Subject: fast three-finger robot hand with a powered wrist

Hello,

Our robotics laboratory studies throwing, catching and quick regrasping. We need a three-finger robot hand with a powered wrist. Our own workshop will build ten a year, for us and partner groups, and will repair them too. A damaged finger must be exchangeable with hand tools, leaving the other fingers in place.

The hand should handle anything from a 10 mm rod to a 50 mm ball. Some tasks need the fingers side by side, others need them opposed. Finger joints must reach 1,000°/s and the wrist 600°/s. The wrist must bend 60° and turn 80° either way. Each fingertip must push with 6 N in the closing direction for a tenth of a second. The hand carries 100 g at each fingertip and 300 g against the palm, all at once, and should hold that in any pose. A finger should survive 100,000 full-force bursts before its drive parts need changing. We also need contact sensed at each fingertip and load sensed at each finger's bending joints.

It mounts on arms with an ISO 9409-1-50-4-M6 flange. The middle of the palm may stand at most 210 mm from that flange, and everything beyond it may weigh 2 kg. We swap hands between arms, so it must come off and return to the same position without disturbing whatever is bolted to the arm.

Our cabinet supplies 24 V for motors and 5 V for sensors, and holds the drivers and controller. The stop button cuts the 24 V only. The hand may go limp then, but must still know its joint positions when we carry on. It works indoors, dry, at 15 to 30 °C.

Please send us a proposal.

Regards,
Head of the laboratory workshop

The designer's answer:

**What throwing and catching ask of the joints**

I take 60 mm from root joint to knuckle and 45 mm from knuckle to tip. The fingertips then hold a 50 mm ball well clear of the palm: gripped 90 mm in front of the root axes, it ends 75 mm from the palm's face.

At the knuckle, 6 N asks 6 × 0.045 = 0.27 N m. At the root it asks 6 × 0.105 = 0.63 N m.

A hard case that the drives can cause for the finger bearings is a straight finger pinching sideways. The finger stands 30 mm from its swivel axis. A swivel drive at its 1.71 N m peak then gives 1.71 / 0.030 = 57 N at the tip.

**One fixed finger and two that travel**

Three fixed fingers in a row cannot oppose each other. Three fixed in opposition cannot lie side by side. So the middle finger is fixed and the outer two swivel through 180° about axes 60 mm apart. Opposed root axes are then 60 mm apart. To close on a 10 mm rod, a straight finger with its Ø18.2 tip leans in by 16 mm, about 9°.

That makes eight finger axes. Tendons from the forearm would keep the fingers light, but eight pairs would cross a wrist that bends and turns. On a pulley of 5 mm radius, each knuckle tendon would pull 54 N. I put a servo actuator with a 50 to 1 strain wave gear on each finger axis instead.

**Drives along the finger**

The root actuator is 45.7 mm long and the fingers stand 30 mm apart, so it cannot lie across its joint. It stands behind the joint and drives through a bevel pair. The knuckle's Ø14 actuator lies inside the Ø20 root tube.

| Axis | Needed | Given at the joint |
|---|---|---|
| Root | 0.63 N m in bursts | 1.71 N m peak, 0.29 rated, 1,800°/s |
| Knuckle | 0.27 N m in bursts | 0.36 N m peak, 0.10 rated, 1,200°/s |
| Swivel | about 0.2 N m to hold finger and load | 1.71 N m peak, 0.29 rated, 1,800°/s |

The knuckle actuator gives only 0.245 N m, or 5.4 N at the tip. A 12 to 18 tooth pair raises that to 0.36 N m and 8 N, and still leaves 1,200°/s.

**Teeth and bearings in a 30 mm pitch**

The root gears are module 0.8 with 16 teeth each. At a mean radius of 5.48 mm, the peak gives 1.71 / 0.00548 = 312 N on the teeth. They are case-hardened 16MnCr5 with rounded roots, and run open on a solid lubricant.

The teeth also push apart with 80 N, at right angles to the 312 N, so they load the shaft with 322 N. The bearing beside the wheel takes 76 % of that, 244 N, and some 7 N more because the teeth's thrust tilts the shaft. An R166ZZ with 272 N static capacity would have a factor of 1.1 there. I use an R3ZZ with 488 N, and the ear swells to 14.4 mm round it. The other side keeps the R166ZZ.

A stiff plate holds the bearing that takes the teeth's thrust. A 0.3 mm spring plate, bent by 0.12 mm, takes out the float from the other side.

Each swivel has two 689ZZ bearings, 13.35 mm apart, so that the actuator carries only torque. The side pinch puts 57 × 143 / 13.35 = 610 N on the front one, against 665 N static.

**A wrist whose drives help each other**

A wrist with one axis on top of the other has a single actuator for each, and the second rides on the moving part. I use a differential. Two size 8 actuators sit on the yoke and turn two side gears, which mesh with a third on the palm's post. Turning together bends the wrist; turning against each other turns the palm. Either axis can draw on both drives: 1.16 N m rated, 6.6 N m peak, at 720°/s.

The side gears share one hardened Ø6 axle, and the Ø10 post runs in two needle bearings.

The palm load is 100 mm from the wrist's centre and the fingertip loads up to about 215 mm, with the fingers opened wide. Together they ask some 0.9 N m, and the hand's own weight up to about 0.7. The sum of 1.6 N m exceeds the rated torque.

**Pieces for ten hands a year**

Ten sets do not pay for castings, so nearly everything is turned or milled from bar and plate.

- Ears, connectors, yoke and centre body are 7075, where sections are thin.
- Tubes, palm plate, coupling and forearm are 6061. The root tube has a 1 mm wall.
- Joint and swivel shafts are 42CrMo4.
- Bearing plates are laser-cut from spring steel.
- The socket holder is printed in PA12.
- The silicone fingertip cover needs the one mould, a plain cavity and core.

The root flange's bearing bores are cut in line through the solid block before its ears are parted. Inside corners of the connectors are rounded for the cutter.

**Feeling the load and getting the wires out**

Each finger link starts with a narrow neck that carries strain gauges on its palm and back faces. A tactile film lies under each tip cover. Five leads leave each finger through its hollow root shaft, so bending twists them instead of pulling them.

Three cables from each finger loop behind the wrist to a 133-contact connector on the forearm. The three kinds of plug differ in key and colour.

**Coming apart again**

The foot stays bolted to the arm. The forearm sits on its spigot with a dowel and four M4 screws, all reached from outside. An M42 × 1 ring joins wrist and forearm, so the finished wrist can be lifted off without reaching inside it.

Assembly runs upward: foot, forearm, coupling, yoke, wrist gears, palm plate, swivels, fingers, palm, then plugs and ties. To change a finger, remove the palm's four screws from behind, cut the finger's tie, pull three plugs and undo two tab screws.

**Check against the brief**

- Rod and ball, side by side and opposed: met by geometry; grip to be tested.
- Joint speeds: met by the drives' ratings, at 1,200°/s or more in the fingers and 720°/s in the wrist. That holds for one wrist axis at a time; bending and turning together share the speed. The time to reach them is to be tested.
- Wrist travel: met, ±70° and ±90°.
- Fingertip push: met, 8 N at the knuckle, the weaker joint.
- Holding all loads in any pose: missed. The worst pose asks about 1.6 N m against 1.16 rated, so it can be passed through but not held for long. Before release, both wrist drives must give way to stronger ones that still reach 600°/s: with the palm turned sideways, the load can put up to 1.6 / √2 = 1.13 N m on bending and on turning at once, and one drive then bears half of their sum, so each needs 1.13 N m rated. They will eat into the 0.3 kg left under the 2 kg limit, and may widen the yoke. The model still has the two size 8 actuators.
- 100,000 bursts: not shown. Tooth stress and wear at 312 N and the strain wave gears' life must be worked out before release, then tested.
- Sensing: load provided, to be calibrated; contact only in part. The film ends 35.5 mm from the knuckle and misses the rounded end, where a straight finger meets the 10 mm rod. It must be extended over that end.
- Palm distance: met, 182 mm from the arm's face with the wrist straight, and 190 mm at most, when it is bent some 26° back.
- Mass: met with the present wrist drives. The budget is 1.6 kg; the pieces add up to nearer 1.7 kg, to be weighed. With the stronger drives, the 2 kg must be checked again.
- Arm flange and return to position: met by the foot, spigot and dowel; the spigot has 0.04 mm of play. With the dowel's 0.03 mm, the hand can also turn by 0.1°; please say if that is close enough.
- Finger exchange: met.
- Supply and stop: met. The motors take 24 V; the encoders stay on the 5 V supply. They are incremental, so the hand must still be homed at power-up.
- Indoors, dry, 15 to 30 °C: this suits the open gears; the knuckle drive's heat in its closed tube is to be worked out.

Weak spots, the first three still open:

- In the side pinch, each root bearing takes 57 × 105 / 18.75 = 319 N. That is more than the smaller one's 272 N, so its races can dent. A second wide ear, with the lead loop outside it, does not fit the pitch. The controller must therefore hold the pinch to 48 N (272 × 18.75 / 105), or 1.44 N m at the swivel.
- The swivel bearings have a margin of only 1.09 in the same pinch, and at full torque none when the finger leans inward. There the controller must limit the swivel's current, so that its torque stays within 48 N times the finger's least distance from the swivel axis: 0.67 N m at the 14 mm of a grip on a 10 mm rod. The limit goes no lower than the rated 0.29 N m, which the swivel keeps for holding, so a side pinch within 6 mm of the axis can still overload the small root bearing, and within 5 mm these bearings too. The torque that holds a finger leaning so far in must be worked out, and the limit lowered to it.
- A 30 N knock on a straight fingertip puts 3.15 N m on the root joint, nearly twice its drive's peak, and there is no clutch to relieve it. Unless a sum shows that teeth and strain wave gear survive this, a clutch must be added.
- The cables cross the ring joint, so the harness must be freed before the wrist comes off the forearm.

design.py (build123d, millimetres) builds the pieces and their assembly, and ends with product, the parts list, where each made piece names the folder of its shop programs. Its other words: bodies: what moves as one, the first standing still; joins: how the copies of a body hold; joints: a tree, each at 0 in the pose drawn; stops: copies that meet at the end of a range; couples: gears, screws, belts and cables; cables: drawn only; order: each copy with the way it comes from, and how far; show: about six seconds of the product at work; stands: false if it is held, hung or bolted down; mounted: what a wall, door or bench holds; yearly: how many are made in a year; spec: the ratings, loads, sizes and flows of such a product; drives: what moves each axis; tools: tool points with their payload. Part 1 of 3:

FILE: design.py
"""Three-finger high-speed robot hand with a differential wrist, on a forearm."""

from functools import cache
from math import acos, atan2, ceil, cos, hypot, pi, radians, sin, sqrt, tan
from typing import NamedTuple

from build123d import *


# ---------------------------------------------------------------- skeleton and pose
WRIST_Z = 112  # wrist centre above the floor
PALM_RISE = 72  # wrist centre to the palm's centre line
POST_BACK = 45  # MP axes to the post
PITCH = 30  # between fingers, and from a swivel axis to its thumb
ROOT_LENGTH, TIP_LENGTH = 60, 45
BEND = -3  # wrist, forward positive
SWIVEL = {"left": 34, "middle": 0, "right": 35}
MP_ANGLE = {"left": -65, "middle": -72, "right": -75}
IP_ANGLE = {"left": 37, "middle": 32, "right": 44}
HOME = 2  # the stops of swivel, wrist turn and backward bend lie so far beyond the working range
BEND_RANGE = 70
SIDE = {"left": -1, "middle": 0, "right": 1}
FINGERS, THUMBS = ("left", "middle", "right"), ("left", "right")

# ---------------------------------------------------------------- fits and threads
INCH = 25.4
SLIP = 0.04  # off a spigot that locates; on a seat that is bonded with retaining compound
PRESS = 0.02  # off a hole that holds a pin or a drawn cup; on a shaft's hexagon
G5 = 0.006  # off a journal that slides
SHIM, PRELOAD_SHIM = 0.2, 0.3  # nominal; each shim is chosen at assembly, in steps of 0.02
END_PLAY = 0.2  # between faces that a set screw or pin keeps apart
LEAD = 0.3  # lead-in chamfer
THREAD_PITCH = {1.6: 0.35, 2: 0.4, 2.5: 0.45, 3: 0.5, 4: 0.7, 6: 1}
CLEARANCE = {1.6: 1.8, 2: 2.2, 2.5: 2.7, 3: 3.4, 4: 4.5, 6: 6.6}
CAP_HEAD = {1.6: (3, 1.5), 2: (3.8, 1.5), 3: (5.5, 2.5), 4: (7, 3)}  # ISO 4762: head, key
SUNK_HEAD = 2.24  # ISO 10642: head over thread diameter
DRILL_POINT, THREAD_DEEP, FORK_THREAD, DOWEL_DEEP = 140, 6, 2.9, 6
PLAY = 0.03  # on a hole that slips over a pin or shaft
LOW_HEAD, PLATE_HEAD, SIDE_HEAD = 0.5, 2.4, 2.8  # JCIS 10-70 M1.6: height, and the heads of types 1 and 2
# Every screw and the lock ring are set with medium thread locker


class Bevel(NamedTuple):
    """A straight bevel gear about z with its cone apex at the origin and a tooth gap on +x. Tooth counts"""

    module: float
    teeth: int
    mate: int
    face: float
    backlash: float
    land: float = 0  # width of a gap's flat floor, where the roots are rounded up from it to the flanks

    @property
    def cone(self):
        return atan2(self.teeth, self.mate)

    @property
    def reach(self):
        return self.module * hypot(self.teeth, self.mate) / 2

    @property
    def toe(self):
        return 1 - self.face / self.reach

    def point(self, height, scale=1.0):
        """(r, z) at a height in modules above the pitch cone; scale is 1 at the heel."""
        h = height * self.module
        return scale * (self.reach * sin(self.cone) + h * cos(self.cone)), scale * (self.reach * cos(self.cone) - h * sin(self.cone))

    def on_end(self, z, scale=1.0):
        """Where the teeth's end cone passes z."""
        return (scale * self.reach - z * cos(self.cone)) / sin(self.cone), z

    @property
    def front(self):
        return ceil(self.point(-DEDENDUM, self.toe)[1] * 10 + 0.4) / 10

    @property
    def back(self):
        return ceil(self.point(-DEDENDUM)[1] * 10 + 0.4) / 10

    def rim(self, dished=True):
        """The blank's outline over the teeth, from the front face to the back."""
        return [self.on_end(self.front, self.toe)] * dished + [self.point(ADDENDUM, self.toe), self.point(ADDENDUM), self.on_end(self.back)]

    def flank(self, count=3):
        """(half gap, height in modules) at the heel: the root corner, then the involute from its base circle outward."""
        pitch = self.reach * tan(self.cone)
        base, root, top = pitch * cos(PRESSURE), pitch - DEDENDUM * self.module, pitch + (ADDENDUM + 0.15) * self.module
        start = max(base, root + 0.2 * self.module)
        spots = []
        for r in [root] + [start + (top - start) * k / (count - 1) for k in range(count)]:
            roll = acos(min(base / r, 1))
            half = (pi * self.module + self.backlash) / (4 * pitch) + tan(roll) - roll - tan(PRESSURE) + PRESSURE
            spots.append((r * sin(half), (r * cos(half) - pitch) / self.module))
        return spots


PRESSURE, ADDENDUM, DEDENDUM = radians(20), 0.85, 1.15  # stub teeth, free of undercut
# The gears are run in as sets with lapping paste, and run dry on solid lubricant. On a trial fit, the shim behind each finger pinion and the post gear
# is chosen to take the play out of its mesh, and carries the thrust; the teeth stand with the play that they are cut with
MP_GEAR = Bevel(0.8, 16, 16, 2.6, 0.05, land=0.4)  # its roots are round, 0.3 modules at mid-face
MP_GEAR_FACE = MP_GEAR.rim(False)[0][1]  # flat fronts: they buttress the teeth, and give the wheel a long seat
IP_PINION, IP_WHEEL = Bevel(0.6, 12, 18, 1.8, 0.05), Bevel(0.6, 18, 12, 1.8, 0.05)
WRIST_GEAR = Bevel(1.5, 16, 16, 4.2, 0.08)
IP_RATIO = IP_WHEEL.teeth / IP_PINION.teeth

# ---------------------------------------------------------------- finger: z along it from the joint's axis, x along that axis, y to its back
FINGER_BEARING = (3 / 16 * INCH, 3 / 8 * INCH, INCH / 8)  # R166ZZ, shielded, 272 N static
FIXED_BEARING = (FINGER_BEARING[0], INCH / 2, 0.196 * INCH)  # R3ZZ, shielded, 488 N static: beside the MP wheel, where it takes most of the tooth force
JOURNAL, SHAFT_BORE, SHAFT_SHIM = FINGER_BEARING[0] - G5, 2.5, (4.8, 6.2)  # the shims bear on the inner rings
BORE_EDGE = 0.2
# A hexagon in place of a round seat keys link and wheel. The link is pressed on; the hardened wheel slips on and is bonded
HEXAGON, HEX_SHORT = 4.8, 0.05  # the shaft's hexagon ends short of the wheel's back
WHEEL_HEXAGON = HEXAGON + PRESS + SLIP
EAR_WIDE, EAR_REACH, EAR_THICK, EAR_RELIEF, RELIEF_LONG, SEAT_LEAD = 11.4, 7.4, 2.9, 0.5, 3, 0.2
EAR_SCREWS = [(0, s * 6.1) for s in (-1, 1)]
# The ear beside the MP wheel swells to an eye round its bearing. A lip, which passes outside the root tube, takes the longer plate's front screw
EYE_WIDE, LIP_REACH, LIP_INSIDE = 14.4, 9, 10.4
EYE_SCREWS, EYE_THREAD, EYE_SCREW_LONG = [(0, s * 7.7) for s in (-1, 1)], 2.8, 2.5
# The actuator's screw behind the eye slides in by an open slot with a blunt outer prong, and a flute in the eye lets a straight driver pass
PRONG_END, DRIVER_WAY = 9, 2.2
# The bearing beside the wheel lies flush under a stiff plate, which takes the teeth's thrust. The other is shimmed to stand proud, and its spring plate,
# drawn flat, is bent by so much and pushes the shaft over with some 20 N. A stop plate backs it, and ends the float well within the teeth's play
PRELOAD, FLOAT = 0.12, 0.02
THRUST_THICK, SPRING_THICK, STOP_THICK, PLATE_SCREW_HOLE = 0.46, 0.3, 0.91, 1.7
PLATE_WINDOW, SPRING_OPENING = 8.2, 9.8  # a plate bears on the outer ring beyond its window
TONGUE_WIDE = 1.6  # the spring plate is relieved round the ring but for two tongues, so that its sides spring
STOP_WINDOW, STOP_RELIEF = 5.4, 10  # the stop plate is ground back between its pads
# The leads enter each shaft between the ears, by a sleeve in its collar that turns with the link, and leave it on the left through a liner
ENTRY_TURN, SLEEVE_LONG = 35, 2.6  # from the link toward its back; the sleeve lines its hole right down to the bore
LINER, LINER_COLLAR = (2.6, 3.2, 2.8), (4.6, 1.3)  # bore, seat, length; diameter, thickness
BUNDLE_SLEEVE, PAIR_SLEEVE, SQUEEZE = (2, 3), (1.2, 1.8), 0.2  # bore, outside; off a sleeve's seat
SLEEVE_FOOT = LINER[1] / 2


class Joint(NamedTuple):
    gap: float  # centre plane to an ear
    corners: float  # across the shaft's hexagon
    rounded: float  # radius in the corners of the hubs' hexagons
    collar: float
    entry: float  # centre plane to the leads' sleeve
    sleeve: tuple
    bend: float  # radius of the leads' turn into the bore
    loop: float  # radius of their bends outside
    tuck: float = 0  # their loop starts so far inside the liner, to clear the next finger
    bearing: tuple = FINGER_BEARING  # the one beside the wheel
    shim: float = SHIM  # between the wheel and that bearing
    hub: float = 0  # the wheel's seat runs on by so much toward it

    @property
    def face(self):
        """Centre plane to an ear's outside."""
        return self.gap + EAR_THICK

    @property
    def fixed(self):
        """Centre plane to the bearing beside the wheel."""
        return self.wheel_back + self.shim

    @property
    def thrust(self):
        """Centre plane to the thrust plate, and to the shaft's right end."""
        return self.fixed + self.bearing[2]

    @property
    def sprung(self):
        """Centre plane to the other bearing."""
        return self.face - FINGER_BEARING[2] + PRELOAD

    @property
    def wheel_back(self):
        return self.face - FINGER_BEARING[2] - SHIM + self.hub

    @property
    def shoulder(self):
        """Centre plane to the collar's outer face."""
        return self.sprung - PRELOAD_SHIM

    @property
    def mouth(self):
        """Centre plane to the shaft's left end."""
        return self.face + PRELOAD

    @property
    def entry_d(self):
        return self.sleeve[1] - SQUEEZE

    @property
    def bore_end(self):
        """Centre plane to where the wider bore ends."""
        return self.entry - self.entry_d / 2 - BORE_EDGE


MP = Joint(7.3, 5.4, 0.5, 7, 4.9, BUNDLE_SLEEVE, 2.6, 3.6, tuck=1, bearing=FIXED_BEARING, shim=0.3, hub=0.4)
IP = Joint(5.6, 5.1, 1.3, 6.8, 3.5, PAIR_SLEEVE, 1.9, 2.1)
MP_SHIM, IP_SHIM = (5, 10), (3, 6)  # bore, outside

SQUARE, CORNER, FREE_CORNER = 20.4, 1.7, 4.2  # root flange and gearhead
FLANGE_FRONT, FLANGE_BACK = -11, -16
TAB_FRONT, TAB_END, TAB_ROW, TAB_CORNER, TAB_FILLET = -13, -19.5, -14.7, 3, 4  # the tab's inside corner is round
TAB_BACK, TAB_STEP, TAB_BLEND = -17, -11, 0.8  # the tab is thicker through its row of holes, and blends into the flange
TAB_SCREWS, TAB_DOWEL = [(s * 4.8, TAB_ROW) for s in (-1, 1)], 2.5
MP_PILOT, MP_PILOT_HIGH, MP_OUTPUT, MP_BOSS, MP_SHOULDER = 17, 2, 5, 8.5, 2.4
PILOT_SEAT, MP_OPENING = MP_PILOT_HIGH + 0.2, 2 * MP.gap - 0.2
MP_BODY, MP_GEARHEAD, MP_ENCODER, MP_LENGTH = 20, 13.5, 37.5, 45.7
MP_SCREWS = [(s * 8, s * 8) for s in (-1, 1)]
MP_SCREW_LONG, (SLOT_X, SLOT_Y) = 8, MP_SCREWS[1]
MP_SEAM, CASE_SCREWS, PILOT_RELIEF = 11, [*MP_SCREWS, (8, -8)], (12.6, 0.3)
MP_FLAT = 0.8  # depth of the shaft's two flats
MP_HUB_END = -FLANGE_BACK - MP_SHOULDER - SHIM
MP_NECK, MP_HUB, MP_HUB_START, MP_SET = 11.2, 12.6, 8.2, 10.2

TUBE_D, TUBE_BORE, TUBE_START, TUBE_END = 20, 18, 8, 50.6
TUBE_SCREWS, SPOT_D, SPOT_DEEP = (10, 23, 45), 3.6, LOW_HEAD
PAD_START, PAD_END, PAD_WRAP, PAD_THICK = 23, 42.5, 152, 0.5


class Connector(NamedTuple):
    ring: float  # radius of the boss
    neck: float  # half its thickness, across the joint's axis
    wide: float  # half its width, along the joint's axis
    boss: float  # where the boss meets the wheel
    base: float
    crotch: float
    end: float
    fork: float  # half the fork's width
    inside: float  # centre plane to an arm
    d: float
    screws: tuple
    gauge: float  # the middle of the neck's straight part


TIP_D, TIP_BORE, TIP_SEAT, TIP_START, SHELL_START, SHELL_FLOOR, SEAT_END = 17, 14, 14.4, 7.7, 9.2, 39.3, 24
ROOT_FORK = Connector(3.8, 2.5, 3, MP_GEAR_FACE, TUBE_START, 11.5, 25.5, 4.1, 6.9, TUBE_BORE - SLIP, TUBE_SCREWS[:2], 5.3)
TIP_FORK = Connector(3.45, 2.2, 1.8, IP_WHEEL.front, TIP_START, 11, 23.5, 3.4, 4.9, TIP_SEAT - SLIP, (15, 21), 4.6)
CUTTER_R, CROTCH_R = 1.3, 1.5  # the connectors' inside corners are round
DOME_Z = TIP_LENGTH - TIP_D / 2
COVER_START, COVER_D = 25.5, 18.2
FILM_THICK, FILM_START, FILM_END = 0.1, 28, 35.5
COVER_STRETCH, BEAD_HIGH, BEAD_END, BEAD_GROOVE = 0.2, 0.5, 26.9, 1.5  # off the cover's inside radius; its bead, and the width of the shell's groove
FILM_HOLE, LEAD_HOLE, LEAD_HOLE_AT = 29, 1.5, (-IP.entry, 4.7)  # ways for the film's lead
BUSH = (1, INCH / 16, 1.5)  # bore, outside, length; one in each of these ways
GAUGE, TERMINAL = (2, 2.4, 0.15), (2.4, 1.6, 0.15)

IP_FACE, SLEEVE_START, IP_OPENING = 49, 42, 8.6
WAY_D, WAY_R, WAY_TURN = 2.2, 8.6, 125  # a flute in the sleeve lets the tip's leads pass, beside the sweep of the tip link
LEAD_WAY, WAY_MIDDLE = ((r * cos(radians(WAY_TURN)), r * sin(radians(WAY_TURN))) for r in (WAY_R, (WAY_R - WAY_D / 2 + TUBE_BORE / 2) / 2))
WAY_SLEEVE_Z, WAY_SLEEVE_LONG = 46.5, 4  # the leads' sleeve is squeezed between flute and tube
IP_BODY, IP_MOTOR, IP_NOSE, IP_GEARHEAD, IP_ENCODER, IP_LENGTH, IP_OUTPUT = 14, 13, 8, 14.7, 25.6, 36.6, 3
IP_SCREWS = [(0, s * 5.7) for s in (-1, 1)]
IP_FLAT, IP_SHOULDER = 0.4, 0.3
IP_HUB_END = ROOT_LENGTH - IP_FACE - IP_SHOULDER - SHIM
IP_NECK, IP_HUB, IP_HUB_START, IP_SET = 5.8, 7, 6.8, 8.75

PLUG, PLUG_DEEP, SOCKET, HOOD = (4.4, 2.4, 7.5), 4, (5.6, 3.6, 8), (5.8, 3.2)  # two rows of six contacts
KEY, KEY_AT = (1, 0.5), {"drive": -1.4, "sensor": 0, "IP": 1.4}  # a rib on one long side: no plug enters another kind's socket, either way round
SOCKET_X, SOCKET_RIB = {"drive": -5, "sensor": 1, "IP": 7}, (1.2, 0.6)  # on edge on the gearhead; the first is the actuator's own
SOCKET_BACK = FLANGE_BACK - MP_GEARHEAD + SOCKET[2]
# A holder on the root flange takes the two lead sockets by their ribs, and clamps the leads before them
HOLDER_LEFT, HOLDER_RIGHT, HOLDER_FRONT, HOLDER_STEP, HOLDER_REAR = -6.4, 10.5, -12, -15.5, -28.5
HOLDER_FOOT, HOLDER_WALL, HOLDER_PLAY, HOLDER_EDGE, HOLDER_HOLE = 1.8, 1, 0.2, 0.5, 2
HOLDER_SCREWS, HOLDER_THREAD = [(s * 4.4, -13.8) for s in (-1, 1)], 5.5
CLAMP_X, CLAMP_Z, CLAMP_LONG, CLAMP_WIDE, CLAMP_SLEEVE = -6, -18, 3, 3.3, (2, 4)
CLAMP_Y = (SQUARE + CLAMP_WIDE) / 2
HARNESS_D, SENSOR_D, HARNESS_PITCH = 3, 2.5, 3.1
TIE_Z, TM_TIE_Z, TIE_WIDE, TIE_THICK, TIE_HEAD = -34.5, -41, 2.5, 1, (4.4, 3.6, 4.6)  # takes the cables' pull off the plugs
TIE_TURN = 140  # of its head, from the cables: there it clears the TM plug and the centre body at any swivel
TIE_LANES = [((MP_BODY + d) / 2 * sin(radians(a)), (MP_BODY + d) / 2 * cos(radians(a))) for a, d in ((-12, HARNESS_D), (2, SENSOR_D), (16, HARNESS_D))]

# ---------------------------------------------------------------- palm: z out of the palm from the MP axes, y up
PALM_FACE, PALM_HIGH, PALM_PAD = -10.5, 38, 1  # a link's pad meets the palm's at 90 deg
BACKING_FRONT, BACKING_RIM, SPINE_BACK, SPINE_HIGH = PALM_FACE - PALM_PAD, -12.4, -14.2, 19  # the thumbs' tabs pass behind the rim
PLATE_FRONT, PLATE_BACK, PLATE_HIGH = -25.5, -30.5, 37
SEAT_WIDE, SEAT_LOW = 17, 10.5  # the middle finger's seat
RIDGE_LOW, RIDGE_FRONT = 13, -18  # the ends of a ridge beside that seat stop the thumbs
LEG_X, LEG_Y, LEG_WIDE = 13, 6, 6
LEG_SCREWS = [(a * LEG_X, b * LEG_Y) for a in (-1, 1) for b in (-1, 1)]
HOUSING, HOUSING_CORNER, HOUSING_BACK, HOUSING_SINK = 25, 1.5, -42.7, 7.2
HOUSING_SCREWS, HOUSING_THREAD, HOUSING_SINK_D, PLATE_SINK = [(s * 9.4, -s * 9.4) for s in (-1, 1)], 7, 4.1, (6, 3)
HOUSING_NOSE, HOUSING_FRONT, SWIVEL_LIP, KEY_SLOT = 19, -21.5, 15, (6.5, 4)  # the nose locates in the palm plate; the slot lets a key reach the set screw
# Two 689ZZ between the housing's lip and the actuator's pilot carry the thumb: 665 N static, against 610 N from a side pinch at peak
SWIVEL_BEARING, SWIVEL_FLOAT, SWIVEL_NOSE_Z = (9, MP_PILOT, 5), 0.05, -22.3
SWIVEL_SEATS = (HOUSING_BACK + MP_PILOT_HIGH + SWIVEL_FLOAT, SWIVEL_NOSE_Z - SWIVEL_BEARING[2])
SWIVEL_BACK, SWIVEL_R, SWIVEL_NOSE, SWIVEL_HEX = -21, 13, 11.4, 7
SWIVEL_HUB, SWIVEL_SET, SWIVEL_THREAD = 11.4, -33.3, 9
SWIVEL_CLOCK = {"left": 240, "right": 300}  # of the shaft's set screw, on the plate's hexagon
SWIVEL_BORE_END = HOUSING_BACK + MP_SHOULDER + 9.2
BRACKET_WIDE, BRACKET_TOP, BRACKET_PIN = 20, 2, -12.5
BRACKET_SCREWS = [(a * 6.5, y) for a in (-1, 1) for y in (-15, -2)]
BRACKET_DOWELS, DOWEL = [(s * 6.5, -8.5) for s in (-1, 1)], 3

# ---------------------------------------------------------------- wrist: from its centre, z up the post
# One axle runs through the centre body and into both side gears, each on two HK0606: 1.2 kN static, against 460 N at peak
PIVOT_BEARING, PIVOT_WASHER, PIVOT_END, PIVOT_FILLET = (6, 10, 6), (6.1, 13, 1), 20.6, 0.5
AXLE_D, AXLE_END, AXLE_SCREW, AXLE_SINK = PIVOT_BEARING[0], PIVOT_END - LEAD, 12, 5  # ground to h5; its set screw's length, and the plain mouth of that hole
POST_BEARING = (10, 14, 10)  # HK1010: 5.3 kN static, against 1.2 kN from the overhung gear at peak
NEEDLE_D, NEEDLES, CUP_WALL = 1.5, {POST_BEARING: 18, PIVOT_BEARING: 12}, 0.5
POST_WASHER, POST_SHIM, SIDE_SHIM = (10.1, 18, 1), (10, 16), (10, 12)  # bore, outside, thickness
BODY_WIDE, BODY_R = 16, 16.5  # the thumbs' actuators pass its corners at any swivel and turn
BODY_TOP = PALM_RISE - PLATE_HIGH / 2 - SHIM - POST_WASHER[2]
LUG_TOP = 56.5  # a lug behind the bracket stops the turn either way
LUG_FACE = BRACKET_WIDE / 2 / cos(radians(HOME)) + BODY_WIDE / 2 * tan(radians(HOME))
GEAR_WINDOW, POST_WINDOW, WINDOW_R = (13.5, 8, 21), (6.5, 32.5, 41.5), 2.5  # half depth, bottom, top
GROOVE_WIDE, GROOVE_DEEP, GROOVE_START = 3.5, 2, 6
POCKET, POCKET_DEEP = [(9, 24), (14.5, 24), (14.5, 48), (9, 48)], 3
POST_SEATS, POST_LIP = (22, BODY_TOP - 0.2 - POST_BEARING[2]), 11
POST_D, POST_FOOT, POST_TOP, POST_PIN = POST_BEARING[0], 9, 66, 16.5  # ground to h5: the needles run on it
POST_BORE, POST_HUB, POST_HUB_END, HUB_FILLET = POST_D + 0.02, 16, GEAR_WINDOW[2] - POST_WASHER[2] - SHIM, 0.8
CROSS_PIN, PIN_WALL, PIN_SLOT = 3, 0.6, 0.36  # slotted spring pins, which take up the mismatch of drilled holes
WRIST_NECK, WRIST_HUB, WRIST_HUB_START = 21, 24, 15
YOKE_IN, YOKE_OUT, YOKE_DEEP, YOKE_TOP, YOKE_FLOOR, YOKE_BOTTOM, YOKE_CORNER = 22, 26.5, 38, 17.5, -17, -21.5, 1
BEND_STOP, STOP_WIDE, STOP_FRONT = BEND_RANGE + HOME, 14, 15  # the centre body's back lies flat on a ridge of the yoke's floor
WRIST_PILOT, WRIST_OUTPUT, WRIST_SHOULDER = 29, 20, 4.7
OUTPUT_PILOT, OUTPUT_DEEP, SPIGOT_LONG = 9, 2.3, 2  # the output flange takes a side gear by its spigot and two dowels
GEAR_DOWELS, GEAR_DOWEL_LONG = [(s * 7.6, 0) for s in (-1, 1)], 8
WRIST_SQUARE, WRIST_FLANGE, WRIST_MOTOR, WRIST_MOTOR_END, ENCODER_D, ENCODER_END = 32, 8.5, 20, 29.5, 21, 42
END_SHIELD, ENCODER_CAP = 27.5, 38.5  # seams of motor and encoder
WRIST_SCREWS = [(a * 13.25, b * 13.25) for a in (-1, 1) for b in (-1, 1)]
WRIST_HUB_END = YOKE_OUT - WRIST_SHOULDER - SHIM  # each side gear is shimmed up to its thrust washer

# ---------------------------------------------------------------- coupling and forearm: heights from the wrist's centre
COUPLING_PILOT, FLANGE_NECK, FLANGE_RIM, RIM_TOP, JOINT_FACE = 16, 36, 39.6, -24.3, -27.5
YOKE_SCREWS, BASE_DOWEL = [(a * 11.5, b * 8) for a in (-1, 1) for b in (-1, 1)], (0, 13)
PILOT_LONG, KEY_LONG = 8, 6.5  # pilot and dowel enter before the ring's thread takes, 4.5 above the face
RING_D, RING_TOP, RING_BOTTOM, RING_THREAD, RING_PITCH, RING_LIP = 47, -22, -32, 42, 1, 36.5
LUG_R, LUG_WIDE, LUG_FILLET = 29, 5, 1.7
ADAPTER_D, THREAD_END, RELIEF_END, ADAPTER_SPIGOT, ADAPTER_SINK, ADAPTER_SINK_D = 44, -31, -33, 20, 4.5, 7.6
ARM_TOP, ARM_D, ARM_BORE, ARM_ROOF, ARM_EDGE, ARM_TURN = -42, 69, 61, 6.5, 2.5, 60
ADAPTER_SCREWS = [(14.5 * cos(radians(a)), 14.5 * sin(radians(a))) for a in (30, 150, 270)]
EARTH_SCREW = (26.5 * cos(radians(-15 - ARM_TURN)), 26.5 * sin(radians(-15 - ARM_TURN)))  # a spare bonding point: 24 V needs no earth
ARM_HIGH = WRIST_Z + ARM_TOP
FOOT_D, FOOT_LIP, FOOT_HIGH = 86, 7, 11  # the foot is an adapter plate that stays on the arm; the forearm's flange is screwed to it from outside
RIM_CIRCLE, RIM_DOWEL, RIM_THICK = 78, 4, 4
RIM_SCREWS = [(a * RIM_CIRCLE / 2 * sqrt(0.5), b * RIM_CIRCLE / 2 * sqrt(0.5)) for a in (-1, 1) for b in (-1, 1)]
RIM_PIN = (-RIM_CIRCLE / 2, 0)
FOOT_CIRCLE, FOOT_PILOT, FOOT_DOWEL = 50, 63, 6  # fits over an arm's flange to ISO 9409-1-50-4-M6
FOOT_SEAT, FOOT_OPENING = 2, 36
FOOT_BOLTS = [(a * FOOT_CIRCLE / 2 * sqrt(0.5), b * FOOT_CIRCLE / 2 * sqrt(0.5)) for a in (-1, 1) for b in (-1, 1)]
BOX, BOX_Z, BOX_FLAT, BOX_SCREWS, BOX_INSERT = (15, 30, 28), 26, 0.6, (-10, 10), (10, 25)  # base connector

UP, DOWN = (Align.CENTER, Align.CENTER, Align.MIN), (Align.CENTER, Align.CENTER, Align.MAX)


# ================================================================ features
def level(z, up=True):
    """A plane across z that looks up or down, with x and y of the piece."""
    return lambda x, y: Location((x, y, z), (0 if up else 180, 0, 0))


def cheek(x):
    """A plane across x that looks outward, with y and z of the piece."""
    return lambda y, z: Location((x, y, z), (0, 90 if x > 0 else -90, 0))


def wall(y):
    """A plane across y that looks outward, with x and z of the piece."""
    return lambda x, z: Location((x, y, z), (-90 if y > 0 else 90, 0, 0))


def places(face, points):
    return Locations(*[face(*p) for p in points])


def hole(d, depth, lead=0.0, point=False):
    """A hole from each current location, with a lead-in and the drill's point if asked for."""
    Cylinder(d / 2, depth, align=DOWN, mode=Mode.SUBTRACT)
    if lead:
        Cone(d / 2, d / 2 + lead, lead, align=DOWN, mode=Mode.SUBTRACT)
    if point:
        with Locations((0, 0, -depth)):
            Cone(0, d / 2, d / 2 / tan(radians(DRILL_POINT / 2)), align=DOWN, mode=Mode.SUBTRACT)


def blind_thread(d, depth):
    hole(d, depth)
    hole(d - THREAD_PITCH[d], depth + 2 * THREAD_PITCH[d], point=True)


def countersunk(d, depth):
    hole(CLEARANCE[d], depth, lead=(SUNK_HEAD * d - CLEARANCE[d]) / 2)


def outline(points, plane=Plane.XY, rounded=0.0):
    with BuildSketch(plane) as sketch:
        with BuildLine():
            Polyline(*points, close=True)
        make_face()
        if rounded:
            fillet(sketch.vertices(), rounded)
    return sketch.sketch


def turned(points):
    revolve(outline(points, Plane.XZ), Axis.Z)


def hexagon(across, plane, rounded=0.0):
    with BuildSketch(plane) as sketch:
        RegularPolygon(across / 2, 6, major_radius=False)
        if rounded:
            fillet(sketch.vertices(), rounded)
    return sketch.sketch


def d_section(d, flat, z=0.0):
    """A round with two flats across x."""
    with BuildSketch(Plane.XY.offset(z)) as sketch:
        Circle(d / 2)
        Rectangle(d - 2 * flat, 2 * d, mode=Mode.INTERSECT)
        fillet([v for v in sketch.vertices() if abs(v.Y) > 0.01], d / 6)
    return sketch.sketch


def d_bore(d, flat, mouth, end):
    """For an actuator's shaft. Both flats carry the torque, and a set screw on +x takes up their play"""
    extrude(d_section(d + PLAY, flat, mouth), end - mouth, dir=(0, 0, 1), mode=Mode.SUBTRACT)
    with places(level(mouth, mouth > end), [(0, 0)]):
        Cone(d / 2 - flat, d / 2 + LEAD, flat + LEAD, align=DOWN, mode=Mode.SUBTRACT)


def across_x(x):
    """A sketch plane across x whose own x runs along the finger."""
    return Plane((x, 0, 0), x_dir=(0, 0, 1), z_dir=(1, 0, 0))


def cut_teeth(gear):
    def section(scale):
        def spot(half, height):
            r, z = gear.point(height, scale)
            return Vector(r, half * scale, z)

        a, b = ([spot(s * half, height) for half, height in gear.flank()] for s in (1, -1))
        wire = Wire([Edge.make_line(b[0], a[0]), Edge.make_line(a[0], a[1]), Edge.make_three_point_arc(*a[1:]),
                     Edge.make_line(a[3], b[3]), Edge.make_three_point_arc(*b[:0:-1]), Edge.make_line(b[1], b[0])])
        return wire.fillet_2d(a[0].Y - gear.land / 2, wire.vertices().sort_by(Axis.X)[:2]) if gear.land else wire

    gap = Solid.make_loft([section(0.72 * gear.toe), section(1.03)], ruled=True)
    with PolarLocations(0, gear.teeth):
        add(gap, mode=Mode.SUBTRACT)


def ears(joint, centre, root, sides=(-1, 1)):
    """Plain bearing ears that stand on z = root, about a joint at z = centre."""
    end = centre + EAR_REACH - EAR_WIDE / 2
    for side in sides:
        with BuildSketch(across_x(side * joint.gap)) as ear:
            with Locations((end, 0)):
                Circle(EAR_WIDE / 2)
            with Locations((root, 0)):
                Rectangle(end - root, EAR_WIDE, align=(Align.MIN, Align.CENTER))
        extrude(ear.sketch, side * EAR_THICK)
        with places(cheek(side * joint.face), [(0, centre)]):
            hole(FINGER_BEARING[1], EAR_THICK, SEAT_LEAD)
        with places(cheek(side * joint.face), [(y, centre + z) for y, z in EAR_SCREWS]):
            hole(1.6, EAR_THICK)


def eye_ear():
    """The ear beside the MP wheel: neck, eye and lip. Its foot is square only where the actuator's screw seats."""
    with BuildSketch(across_x(MP.gap)) as neck:
        with Locations(((EAR_REACH - LIP_REACH) / 2, 0)):
            SlotOverall(EAR_REACH + LIP_REACH, EYE_WIDE)
        Rectangle(-FLANGE_FRONT, EAR_WIDE, align=(Align.MAX, Align.CENTER))
        fillet([v for v in neck.vertices() if abs(abs(v.Y) - EAR_WIDE / 2) < 0.01 and v.X > -LIP_REACH], CUTTER_R)
        with Locations((FLANGE_FRONT + CUTTER_R, EAR_WIDE / 2 + CUTTER_R)):
            Rectangle(CUTTER_R, CUTTER_R, align=Align.MAX)
            Circle(CUTTER_R, mode=Mode.SUBTRACT)
    extrude(neck.sketch, EAR_THICK - EAR_RELIEF)
    for start, reach in ((MP.gap, EAR_REACH), (LIP_INSIDE, LIP_REACH)):
        with BuildSketch(across_x(start)) as eye:
            with Locations(((reach - LIP_REACH) / 2, 0)):
                SlotOverall(reach + LIP_REACH, EYE_WIDE)
        extrude(eye.sketch, MP.thrust - start)
    with places(cheek(MP.thrust), [(0, 0)]):
        hole(FIXED_BEARING[1], MP.thrust - MP.gap, SEAT_LEAD)
    with places(cheek(MP.thrust), EYE_SCREWS):
        blind_thread(1.6, EYE_THREAD)
    with places(level(EAR_REACH), [(SLOT_X, SLOT_Y - DRIVER_WAY / 2 + CUTTER_R)]):
        hole(2 * CUTTER_R, 2 * EAR_REACH)


HALF, TAB_HALF = SQUARE / 2, SQUARE / 2 - CORNER
SQUARE_OUTLINE = [(TAB_HALF, -HALF), (HALF, -TAB_HALF), (HALF, TAB_HALF), (TAB_HALF, HALF), (FREE_CORNER - HALF, HALF),
                  (-HALF, HALF - FREE_CORNER), (-HALF, -TAB_HALF), (-TAB_HALF, -HALF)]
TAB_OUTLINE = [*SQUARE_OUTLINE, (-TAB_HALF, TAB_END), (TAB_HALF - TAB_CORNER, TAB_END), (TAB_HALF, TAB_END + TAB_CORNER)]


# ================================================================ finger
@cache
def make_root_flange():
    with BuildPart() as part:
        extrude(outline(TAB_OUTLINE, Plane.XY.offset(TAB_BACK)), TAB_FRONT - TAB_BACK, dir=(0, 0, 1))
        fillet([e for e in part.edges().filter_by(Axis.Z) if abs(e.center().Y + HALF) < 0.01], TAB_FILLET)
        behind = [(TAB_STEP, TAB_BACK - 2), (SQUARE, TAB_BACK - 2), (SQUARE, FLANGE_BACK), (TAB_STEP, FLANGE_BACK)]
        extrude(outline(behind, Plane.YZ, TAB_BLEND), SQUARE, both=True, mode=Mode.SUBTRACT)
        extrude(outline(SQUARE_OUTLINE, Plane.XY.offset(TAB_FRONT)), FLANGE_FRONT - TAB_FRONT, dir=(0, 0, 1))
        with BuildSketch(Plane.YZ) as blend:
            with Locations((-HALF - TAB_BLEND, TAB_FRONT + TAB_BLEND)):
                Rectangle(TAB_BLEND, TAB_BLEND, align=(Align.MIN, Align.MAX))
                Circle(TAB_BLEND, mode=Mode.SUBTRACT)
        extrude(blend.sketch, TAB_HALF, both=True)
        ears(MP, 0, FLANGE_FRONT, sides=[-1])
        with Locations((-MP.face, 0, FLANGE_FRONT)):
            Box(2 * EAR_RELIEF, EAR_WIDE, RELIEF_LONG, align=UP, mode=Mode.SUBTRACT)
        eye_ear()
        with places(level(FLANGE_BACK, False), [(0, 0)]):
            hole(MP_PILOT, PILOT_SEAT, LEAD)
            hole(MP_OPENING, FLANGE_FRONT - FLANGE_BACK)
        with places(level(FLANGE_FRONT), MP_SCREWS):
            hole(CLEARANCE[2], FLANGE_FRONT - FLANGE_BACK)
        with BuildSketch(Plane.XY.offset(FLANGE_BACK)) as slot:
            with Locations((SLOT_X - CLEARANCE[2] / 2, SLOT_Y), (SLOT_X, PRONG_END)):
                Rectangle(CLEARANCE[2], HALF, align=Align.MIN)
        extrude(slot.sketch, FLANGE_FRONT - FLANGE_BACK, mode=Mode.SUBTRACT)
        with places(level(TAB_FRONT), TAB_SCREWS):
            countersunk(2.5, TAB_FRONT - TAB_BACK)
        with places(level(TAB_FRONT), [(0, TAB_ROW)]):
            hole(TAB_DOWEL + PLAY, TAB_FRONT - TAB_BACK)
        with places(wall(HALF), HOLDER_SCREWS):
            hole(1.6, HOLDER_THREAD)
    return part.part


@cache
def make_ip_flange():
    with BuildPart() as part:
        with BuildSketch(Plane.XY.offset(SLEEVE_START)):
            Circle((TUBE_BORE - SLIP) / 2)
            with Locations(LEAD_WAY):
                Circle(WAY_D / 2, mode=Mode.SUBTRACT)
        extrude(amount=TUBE_END - SLEEVE_START)
        ears(IP, ROOT_LENGTH, TUBE_END)
        with places(level(SLEEVE_START, False), [(0, 0)]):
            hole(IP_BODY, IP_FACE - SLEEVE_START, LEAD)
            hole(IP_OPENING, TUBE_END - SLEEVE_START)
        with places(level(TUBE_END), IP_SCREWS):
            hole(CLEARANCE[1.6], TUBE_END - IP_FACE)
        for side in (-1, 1):
            with places(cheek(side * TUBE_BORE / 2), [(0, TUBE_SCREWS[2])]):
                hole(1.6, 2.5)
    return part.part


def connector(c, joint, flange=0.0):
    """Ring boss, gauged neck and fork."""
    with BuildPart() as part:
        with BuildSketch(Plane.XY.offset(c.base)):
            Circle(c.d / 2)
            Rectangle(c.d, 2 * c.fork, mode=Mode.INTERSECT)
        extrude(amount=c.end - c.base)
        slot = [(-c.inside, c.crotch), (c.inside, c.crotch), (c.inside, c.end + 3), (-c.inside, c.end + 3)]
        extrude(outline(slot, Plane.XZ, CROTCH_R), c.fork, both=True, mode=Mode.SUBTRACT)
        if flange:
            with Locations((0, 0, c.base)):
                Cylinder(flange / 2, SHELL_START - c.base, align=UP)
            with places(level(SHELL_START), [LEAD_HOLE_AT]):
                hole(LEAD_HOLE, SHELL_START - c.base)
        with BuildSketch(across_x(-c.wide)) as neck:
            Circle(c.ring)
            Rectangle(c.base, 2 * c.neck, align=(Align.MIN, Align.CENTER))
            with Locations((c.base, 0)):
                Rectangle(1, 2 * c.fork + 2, align=(Align.MIN, Align.CENTER))
            fillet([v for v in neck.vertices() if abs(abs(v.Y) - c.neck) < 0.01], CUTTER_R)
            with Locations((c.base, 0)):
                Rectangle(2, 2 * c.fork + 4, align=(Align.MIN, Align.CENTER), mode=Mode.SUBTRACT)
        extrude(amount=2 * c.wide)
        with BuildSketch(across_x(c.wide)):
            Circle(c.ring)
        extrude(amount=c.boss - c.wide)
        extrude(hexagon(HEXAGON, across_x(-c.wide), joint.rounded), c.wide + c.boss, mode=Mode.SUBTRACT)
        for side in (-1, 1):
            for z in c.screws:
                with places(cheek(side * c.d / 2), [(0, z)]):
                    blind_thread(1.6, FORK_THREAD) if z < c.crotch else hole(1.6, c.d / 2 - c.inside)
    return part.part


@cache
def make_root_connector():
    return connector(ROOT_FORK, MP)


@cache
def make_tip_connector():
    return connector(TIP_FORK, IP, TIP_D)


def pinion_profile(gear, neck, hub, start, end, dished=True):
    rim = gear.rim(dished)
    return [(0, rim[0][1]), *rim, (neck / 2, gear.back), (neck / 2, start), (hub / 2, start), (hub / 2, end), (0, end)]


MP_PINION_PROFILE = pinion_profile(MP_GEAR, MP_NECK, MP_HUB, MP_HUB_START, MP_HUB_END, dished=False)
IP_PINION_PROFILE = pinion_profile(IP_PINION, IP_NECK, IP_HUB, IP_HUB_START, IP_HUB_END)
MP_WHEEL_PROFILE = [(0, MP_GEAR_FACE), *MP_GEAR.rim(False), (MP.collar / 2, MP_GEAR.back), (MP.collar / 2, MP.wheel_back), (0, MP.wheel_back)]
IP_WHEEL_PROFILE = [(0, IP_WHEEL.front), *IP_WHEEL.rim(), (IP.collar / 2, IP_WHEEL.back), (IP.collar / 2, IP.wheel_back), (0, IP.wheel_back)]


def pinion(gear, profile, bore, flat, hub, screw, screw_z):
    with BuildPart() as part:
        turned(profile)
        cut_teeth(gear)
        d_bore(bore, flat, profile[-1][1], profile[0][1])
        with places(cheek(hub / 2), [(0, screw_z)]):
            hole(screw, hub / 2)
    return part.part


def wheel(gear, profile, joint):
    """From the teeth's toe outward, the rim over the hexagon's corners is 1.2 tooth depths or more."""
    with BuildPart() as part:
        turned(profile)
        cut_teeth(gear)
        extrude(hexagon(WHEEL_HEXAGON, Plane.XY, joint.rounded), joint.wheel_back, mode=Mode.SUBTRACT)
    return part.part


@cache
def make_mp_pinion():
    return pinion(MP_GEAR, MP_PINION_PROFILE, MP_OUTPUT, MP_FLAT, MP_HUB, 2.5, MP_SET)


@cache
def make_ip_pinion():
    return pinion(IP_PINION, IP_PINION_PROFILE, IP_OUTPUT, IP_FLAT, IP_HUB, 2, IP_SET)


@cache
def make_mp_wheel():
    return wheel(MP_GEAR, MP_WHEEL_PROFILE, MP)


@cache
def make_ip_wheel():
    return wheel(IP_WHEEL, IP_WHEEL_PROFILE, IP)


def joint_shaft_profile(joint, fork):
    r, inner, wider, corner, collar = JOURNAL / 2, SHAFT_BORE / 2, LINER[1] / 2, joint.corners / 2, joint.collar / 2
    start, seat, end, cone = -joint.mouth, joint.wheel_back - HEX_SHORT, joint.thrust, (wider - inner) / tan(radians(DRILL_POINT / 2))
    return [(inner, end - BORE_EDGE), (inner + BORE_EDGE, end), (r - LEAD, end), (r, end - LEAD), (r, seat), (corner, seat - corner + r),
            (corner, -fork.wide), (collar, -fork.wide), (collar, -joint.shoulder), (r, -joint.shoulder), (r, start + LEAD), (r - LEAD, start),
            (wider + BORE_EDGE, start), (wider, start + BORE_EDGE), (wider, -joint.bore_end), (inner, cone - joint.bore_end)]


def entry_hole(joint):
    """On the shaft's collar, looking outward."""
    return Rot(0, 0, 180 - ENTRY_TURN) * cheek(joint.collar / 2)(0, -joint.entry)


def joint_shaft(joint, fork):
    """Hollow, for the leads. It is pressed in and out through the ears' bearing bores."""
    with BuildPart() as part:
        turned(joint_shaft_profile(joint, fork))
        with BuildSketch(Plane.XY.offset(-fork.wide)):
            Circle(joint.collar)
            RegularPolygon((HEXAGON + PRESS) / 2, 6, major_radius=False, mode=Mode.SUBTRACT)
        extrude(amount=joint.fixed + fork.wide, mode=Mode.SUBTRACT)
        with Locations(entry_hole(joint)):
            hole(joint.entry_d, joint.collar / 2)
    return part.part


@cache
def make_mp_shaft():
    return joint_shaft(MP, ROOT_FORK)


@cache
def make_ip_shaft():
    return joint_shaft(IP, TIP_FORK)


def ear_plate(window, reach=EAR_REACH, wide=EAR_WIDE, screws=EAR_SCREWS):
    with BuildSketch() as plate:
        SlotOverall(2 * reach, wide)
        Circle(window / 2, mode=Mode.SUBTRACT)
        with Locations(*[(z, y) for y, z in screws]):
            Circle(PLATE_SCREW_HOLE / 2, mode=Mode.SUBTRACT)
    return plate.sketch


@cache
def make_thrust_plate():
    """It bears on a bearing's outer ring all round."""
    with BuildPart() as part:
        extrude(ear_plate(PLATE_WINDOW), THRUST_THICK)
    return part.part


@cache
def make_mp_thrust_plate():
    """The same, to the outline of the root flange's eye."""
    with BuildPart() as part:
        extrude(ear_plate(PLATE_WINDOW, LIP_REACH, EYE_WIDE, EYE_SCREWS), THRUST_THICK)
    return part.part


@cache
def make_spring_plate():
    """It bears on a bearing's outer ring with two tongues."""
    with BuildPart() as part:
        with BuildSketch() as plate:
            add(ear_plate(SPRING_OPENING))
            with GridLocations(0, PLATE_WINDOW + 1, 1, 2):
                Rectangle(TONGUE_WIDE, 1)
        extrude(plate.sketch, SPRING_THICK)
    return part.part


@cache
def make_stop_plate():
    """Its forked pads clamp the spring plate's ends; the tongues come up against the face between them."""
    with BuildPart() as part:
        with BuildSketch() as plate:
            add(ear_plate(STOP_WINDOW))
            with GridLocations(2 * (EAR_SCREWS[1][1] + 1), 0, 2, 1):
                Rectangle(2, PLATE_SCREW_HOLE, mode=Mode.SUBTRACT)
        extrude(plate.sketch, STOP_THICK)
        Box(STOP_RELIEF, EAR_WIDE, PRELOAD + FLOAT, align=UP, mode=Mode.SUBTRACT)
    return part.part


@cache
def make_socket_holder():
    """Open toward the gearhead, whose face closes its pockets and its groove."""
    seat, high, half = Plane.XZ.offset(-HALF), SOCKET[0] + HOLDER_PLAY, SOCKET[1] / 2 + HOLDER_PLAY
    beside, before = SOCKET_X["drive"] + half, SOCKET_BACK + 2 * HOLDER_PLAY
    foot = [(HOLDER_LEFT, HOLDER_FRONT), (-HOLDER_LEFT, HOLDER_FRONT), (-HOLDER_LEFT, CLAMP_Z), (HOLDER_LEFT, CLAMP_Z)]
    hood = [(HOLDER_LEFT, HOLDER_STEP), (HOLDER_RIGHT, HOLDER_STEP), (HOLDER_RIGHT, HOLDER_REAR), (beside, HOLDER_REAR), (beside, before), (HOLDER_LEFT, before)]
    left, right, front = CLAMP_X + CLAMP_LONG + HOLDER_WALL, SOCKET_X["IP"] + half, HOLDER_STEP - HOLDER_WALL
    with BuildPart() as part:
        extrude(outline(foot, seat, HOLDER_EDGE), HOLDER_FOOT, dir=(0, 1, 0))
        extrude(outline(hood, seat, HOLDER_EDGE), high + HOLDER_WALL, dir=(0, 1, 0))
        with BuildSketch(seat) as pockets:
            Polygon((left, before), (right, before), (right, front), (left, front), align=None)
            with Locations(*[(SOCKET_X[kind], SOCKET_BACK - SOCKET[2] / 2) for kind in ("sensor", "IP")]):
                Rectangle(2 * half, SOCKET[2] + 2 * HOLDER_WALL)
                Rectangle(2 * (half + SOCKET_RIB[1]), SOCKET_RIB[0] + 2 * HOLDER_PLAY)
        extrude(pockets.sketch, high, dir=(0, 1, 0), mode=Mode.SUBTRACT)
        with BuildSketch(Plane.YZ.offset(HOLDER_LEFT)):
            with Locations((HALF, CLAMP_Z)):
                SlotOverall(2 * CLAMP_WIDE, CLAMP_WIDE)
        extrude(amount=left - HOLDER_LEFT, mode=Mode.SUBTRACT)
        with places(wall(HALF + HOLDER_FOOT), HOLDER_SCREWS):
            hole(HOLDER_HOLE, HOLDER_FOOT)
    return part.part


def side_screw_holes(d, heights):
    for side in (-1, 1):
        with places(cheek(side * d / 2), [(0, z) for z in heights]):
            hole(SPOT_D, SPOT_DEEP)
            hole(CLEARANCE[1.6], 2)


TUBE_PROFILE = [(TUBE_BORE / 2, TUBE_START + LEAD), (TUBE_BORE / 2 + LEAD, TUBE_START), (TUBE_D / 2 - 0.2, TUBE_START), (TUBE_D / 2, TUBE_START + 0.2),
                (TUBE_D / 2, TUBE_END - 0.2), (TUBE_D / 2 - 0.2, TUBE_END), (TUBE_BORE / 2 + LEAD, TUBE_END), (TUBE_BORE / 2, TUBE_END - LEAD)]

@cache
def make_root_tube():
    with BuildPart() as part:
        turned(TUBE_PROFILE)
        side_screw_holes(TUBE_D, TUBE_SCREWS)
    return part.part


@cache
def make_link_pad():
    with BuildPart() as part:
        r, start = TUBE_D / 2, Plane.XZ.rotated((0, 0, -90 - PAD_WRAP / 2))
        revolve(outline([(r, PAD_START), (r + PAD_THICK, PAD_START), (r + PAD_THICK, PAD_END), (r, PAD_END)], start), Axis.Z, PAD_WRAP)
    return part.part


SHELL_POINT = 118
SHELL_INSIDE = [(TIP_SEAT / 2 + LEAD, SHELL_START), (TIP_SEAT / 2, SHELL_START + LEAD), (TIP_SEAT / 2, SEAT_END), (TIP_BORE / 2, SEAT_END + 0.2),
                (TIP_BORE / 2, SHELL_FLOOR), (0, SHELL_FLOOR + TIP_BORE / 2 / tan(radians(SHELL_POINT / 2)))]


@cache
def make_tip_shell():
    with BuildPart() as part:
        with BuildSketch(Plane.XZ):
            with BuildLine():
                Polyline((TIP_D / 2, DOME_Z), (TIP_D / 2, SHELL_START), *SHELL_INSIDE, (0, TIP_LENGTH))
                CenterArc((0, DOME_Z), TIP_D / 2, 0, 90)
            make_face()
        revolve(axis=Axis.Z)
        with BuildSketch(Plane.XZ):
            with Locations((TIP_D / 2 - BEAD_HIGH, BEAD_END)):
                Rectangle(1, BEAD_GROOVE, align=(Align.MIN, Align.MAX))
        revolve(axis=Axis.Z, mode=Mode.SUBTRACT)
        side_screw_holes(TIP_D, TIP_FORK.screws)
        with places(wall(TIP_D / 2), [(0, FILM_HOLE)]):
            hole(LEAD_HOLE, 2)
    return part.part


@cache
def make_tip_cover():
    """Moulded under size but over the film, which it must not load; a square-backed bead drops into the shell's groove."""
    with BuildPart() as part:
        r, inner = COVER_D / 2, TIP_D / 2 - COVER_STRETCH
        film, bead = TIP_D / 2 + FILM_THICK, inner - BEAD_HIGH
        with BuildSketch(Plane.XZ):
            with BuildLine():
                Polyline((r, DOME_Z), (r, COVER_START), (bead + LEAD, COVER_START), (bead, COVER_START + LEAD), (bead, BEAD_END), (inner, BEAD_END),
                         (inner, FILM_START - 0.5), (film, FILM_START), (film, FILM_END), (inner, DOME_Z))
                CenterArc((0, DOME_Z), inner, 0, 90)
                Line((0, DOME_Z + inner), (0, DOME_Z + r))
                CenterArc((0, DOME_Z), r, 0, 90)
            make_face()
        revolve(axis=Axis.Z)
    return part.part


# ================================================================ palm
SWIVEL_AXES = [(s * PITCH, 0) for s in (-1, 1)]
TAB_SEATS = [(x, y + PITCH) for x, y in TAB_SCREWS]
TAB_PIN = (0, TAB_ROW + PITCH)
PLATE_THICKNESS = PLATE_FRONT - PLATE_BACK
RIDGE_END = [(PITCH - SEAT_WIDE / 2 / cos(radians(HOME)) - y * tan(radians(HOME)), y) for y in (RIDGE_LOW, PLATE_HIGH / 2)]
PLATE_HOUSING_SCREWS = [(x + a, b) for x, _ in SWIVEL_AXES for a, b in HOUSING_SCREWS]


@cache
def make_palm_plate():
    with BuildPart() as part:
        with BuildSketch(Plane.XY.offset(PLATE_BACK)):
            SlotCenterToCenter(2 * PITCH, PLATE_HIGH)
        extrude(amount=PLATE_THICKNESS)
        with BuildSketch(Plane.XY.offset(PLATE_FRONT)):
            with Locations((0, SEAT_LOW)):
                Rectangle(SEAT_WIDE, PLATE_HIGH / 2 - SEAT_LOW, align=(Align.CENTER, Align.MIN))
        extrude(amount=TAB_BACK - PLATE_FRONT)
        half = [(SEAT_WIDE / 2, SEAT_LOW), *RIDGE_END]
        ridge = [*half, *[(-x, y) for x, y in reversed(half)]]
        extrude(outline(ridge, Plane.XY.offset(PLATE_FRONT)), RIDGE_FRONT - PLATE_FRONT, dir=(0, 0, 1))
        with places(level(PLATE_BACK, False), SWIVEL_AXES):
            hole(HOUSING_NOSE, PLATE_THICKNESS, LEAD)
        with places(level(PLATE_FRONT), PLATE_HOUSING_SCREWS):
            hole(*PLATE_SINK)
        with places(level(PLATE_FRONT), PLATE_HOUSING_SCREWS + BRACKET_SCREWS + LEG_SCREWS):
            hole(CLEARANCE[3], PLATE_THICKNESS)
        with places(level(PLATE_FRONT), BRACKET_DOWELS):
            hole(DOWEL + PLAY, PLATE_THICKNESS)
        with places(level(TAB_BACK), TAB_SEATS):
            blind_thread(2.5, THREAD_DEEP)
        with places(level(TAB_BACK), [TAB_PIN]):
            hole(TAB_DOWEL - PRESS, TAB_BACK - PLATE_BACK)
    return part.part


@cache
def make_swivel_housing():
    with BuildPart() as part:
        high = PLATE_BACK - HOUSING_BACK
        with BuildSketch(Plane.XY.offset(HOUSING_BACK)):
            RectangleRounded(HOUSING, HOUSING, HOUSING_CORNER)
        extrude(amount=high)
        with Locations((0, 0, PLATE_BACK)):
            Cylinder((HOUSING_NOSE - SLIP) / 2, HOUSING_FRONT - PLATE_BACK, align=UP)
        with places(level(HOUSING_BACK, False), [(0, 0)]):
            hole(SWIVEL_BEARING[1], SWIVEL_NOSE_Z - HOUSING_BACK, LEAD)
            hole(SWIVEL_LIP, HOUSING_FRONT - HOUSING_BACK)
        with BuildSketch(Plane.XZ):
            with Locations((0, SWIVEL_SET)):
                SlotOverall(*KEY_SLOT)
        extrude(amount=HOUSING / 2, mode=Mode.SUBTRACT)
        with places(level(HOUSING_FRONT), MP_SCREWS):
            hole(HOUSING_SINK_D, HOUSING_FRONT - PLATE_BACK + HOUSING_SINK)
            hole(CLEARANCE[2], HOUSING_FRONT - HOUSING_BACK)
        with places(level(PLATE_BACK), HOUSING_SCREWS):
            blind_thread(3, HOUSING_THREAD)
    return part.part


SWIVEL_SHAFT_END, SWIVEL_SHAFT_START, SWIVEL_HEX_START = TAB_BACK - 0.3, HOUSING_BACK + MP_SHOULDER + END_PLAY, SWIVEL_NOSE_Z - END_PLAY
SWIVEL_JOURNAL, SWIVEL_HUB_START = SWIVEL_BEARING[0] / 2, SWIVEL_SEATS[0] + SWIVEL_BEARING[2]
SWIVEL_SHAFT_OUTSIDE = [(3.3, SWIVEL_SHAFT_END), (SWIVEL_HEX / sqrt(3), SWIVEL_SHAFT_END - 0.7), (SWIVEL_HEX / sqrt(3), SWIVEL_HEX_START),
                        (SWIVEL_JOURNAL, SWIVEL_HEX_START - 0.5), (SWIVEL_JOURNAL, SWIVEL_SEATS[1]),
                        (SWIVEL_HUB / 2, SWIVEL_SEATS[1]), (SWIVEL_HUB / 2, SWIVEL_HUB_START), (SWIVEL_JOURNAL, SWIVEL_HUB_START),
                        (SWIVEL_JOURNAL, SWIVEL_SHAFT_START + LEAD), (SWIVEL_JOURNAL - LEAD, SWIVEL_SHAFT_START)]


@cache
def make_swivel_shaft():
    with BuildPart() as part:
        turned([(0, SWIVEL_SHAFT_END), *SWIVEL_SHAFT_OUTSIDE, (0, SWIVEL_SHAFT_START)])
        with BuildSketch(Plane.XY.offset(SWIVEL_HEX_START)):
            Circle(SWIVEL_HUB)
            RegularPolygon((SWIVEL_HEX - SLIP) / 2, 6, major_radius=False, mode=Mode.SUBTRACT)
        extrude(amount=SWIVEL_SHAFT_END - SWIVEL_HEX_START, mode=Mode.SUBTRACT)
        d_bore(MP_OUTPUT, MP_FLAT, SWIVEL_SHAFT_START, SWIVEL_BORE_END)
        with places(level(SWIVEL_SHAFT_END), [(0, 0)]):
            hole(4, SWIVEL_THREAD)
            hole(4 - THREAD_PITCH[4], SWIVEL_SHAFT_END - SWIVEL_BORE_END)
        with places(cheek(SWIVEL_HUB / 2), [(0, SWIVEL_SET)]):
            hole(3, SWIVEL_HUB / 2)
    return part.part


@cache
def make_swivel_plate():
    with BuildPart() as part:
        with BuildSketch(Plane.XY.offset(SWIVEL_BACK)) as plate:
            Circle(SWIVEL_R)
            Rectangle(SEAT_WIDE, -TAB_END, align=(Align.CENTER, Align.MIN))
            fillet([v for v in plate.vertices() if 0 < v.Y < SWIVEL_R], 4)
            fillet([v for v in plate.vertices() if v.Y > SWIVEL_R + 4], 1.5)
        extrude(amount=TAB_BACK - SWIVEL_BACK)
        with Locations((0, 0, SWIVEL_NOSE_Z)):
            Cylinder(SWIVEL_NOSE / 2, SWIVEL_BACK - SWIVEL_NOSE_Z, align=UP)
        extrude(hexagon(SWIVEL_HEX, Plane.XY.offset(SWIVEL_NOSE_Z)), TAB_BACK - SWIVEL_NOSE_Z, mode=Mode.SUBTRACT)
        with places(level(TAB_BACK), TAB_SEATS):
            hole(2.5, TAB_BACK - SWIVEL_BACK)
        with places(level(TAB_BACK), [TAB_PIN]):
            hole(TAB_DOWEL - PRESS, TAB_BACK - SWIVEL_BACK)
    return part.part


@cache
def make_palm_backing():
    with BuildPart() as part:
        for high, back in ((PALM_HIGH, BACKING_RIM), (SPINE_HIGH, SPINE_BACK)):
            with BuildSketch(Plane.XY.offset(back)):
                SlotCenterToCenter(2 * PITCH, high)
            extrude(amount=BACKING_FRONT - back)
        with BuildSketch(Plane.XY.offset(PLATE_FRONT)):
            with GridLocations(2 * LEG_X, 0, 2, 1):
                SlotCenterToCenter(2 * LEG_Y, LEG_WIDE, rotation=90)
        extrude(amount=SPINE_BACK - PLATE_FRONT)
        with places(level(PLATE_FRONT, False), LEG_SCREWS):
            blind_thread(3, THREAD_DEEP)
    return part.part


@cache
def make_palm_pad():
    with BuildPart() as part:
        with BuildSketch():
            SlotCenterToCenter(2 * PITCH, PALM_HIGH)
        extrude(amount=PALM_PAD)
    return part.part


BRACKET_FACE, BRACKET_BOTTOM = -POST_BACK - PLATE_BACK, -PLATE_HIGH / 2


@cache
def make_palm_bracket():
    """About the post, with z = 0 on the palm's centre line."""
    with BuildPart() as part:
        with BuildSketch(Plane.XY.offset(BRACKET_BOTTOM)):
            Circle(BRACKET_WIDE / 2)
            Rectangle(BRACKET_WIDE, -BRACKET_FACE, align=(Align.CENTER, Align.MAX))
        extrude(amount=BRACKET_TOP - BRACKET_BOTTOM)
        with places(level(BRACKET_BOTTOM, False), [(0, 0)]):
            hole(POST_BORE, BRACKET_TOP - BRACKET_BOTTOM, LEAD)
        with places(cheek(BRACKET_WIDE / 2), [(0, BRACKET_PIN)]):
            hole(CROSS_PIN, BRACKET_WIDE)
        with places(wall(BRACKET_FACE), BRACKET_SCREWS):
            blind_thread(3, THREAD_DEEP)
        with places(wall(BRACKET_FACE), BRACKET_DOWELS):
            hole(DOWEL - PRESS, DOWEL_DEEP + 0.5, point=True)
    return part.part


# ================================================================ wrist
WRIST_GEAR_FACE = WRIST_GEAR.rim(False)[0][1]
CUP_SEAT, PIVOT_SEAT = POST_BEARING[1] - PRESS, PIVOT_BEARING[1] - PRESS
WASHER_SEAT, WASHER_FACE = PIVOT_WASHER[1] + 2 * END_PLAY, WRIST_GEAR_FACE - PIVOT_WASHER[2]


def window(half, bottom, top):
    return [(-half, bottom), (half, bottom), (half, top), (-half, top)]
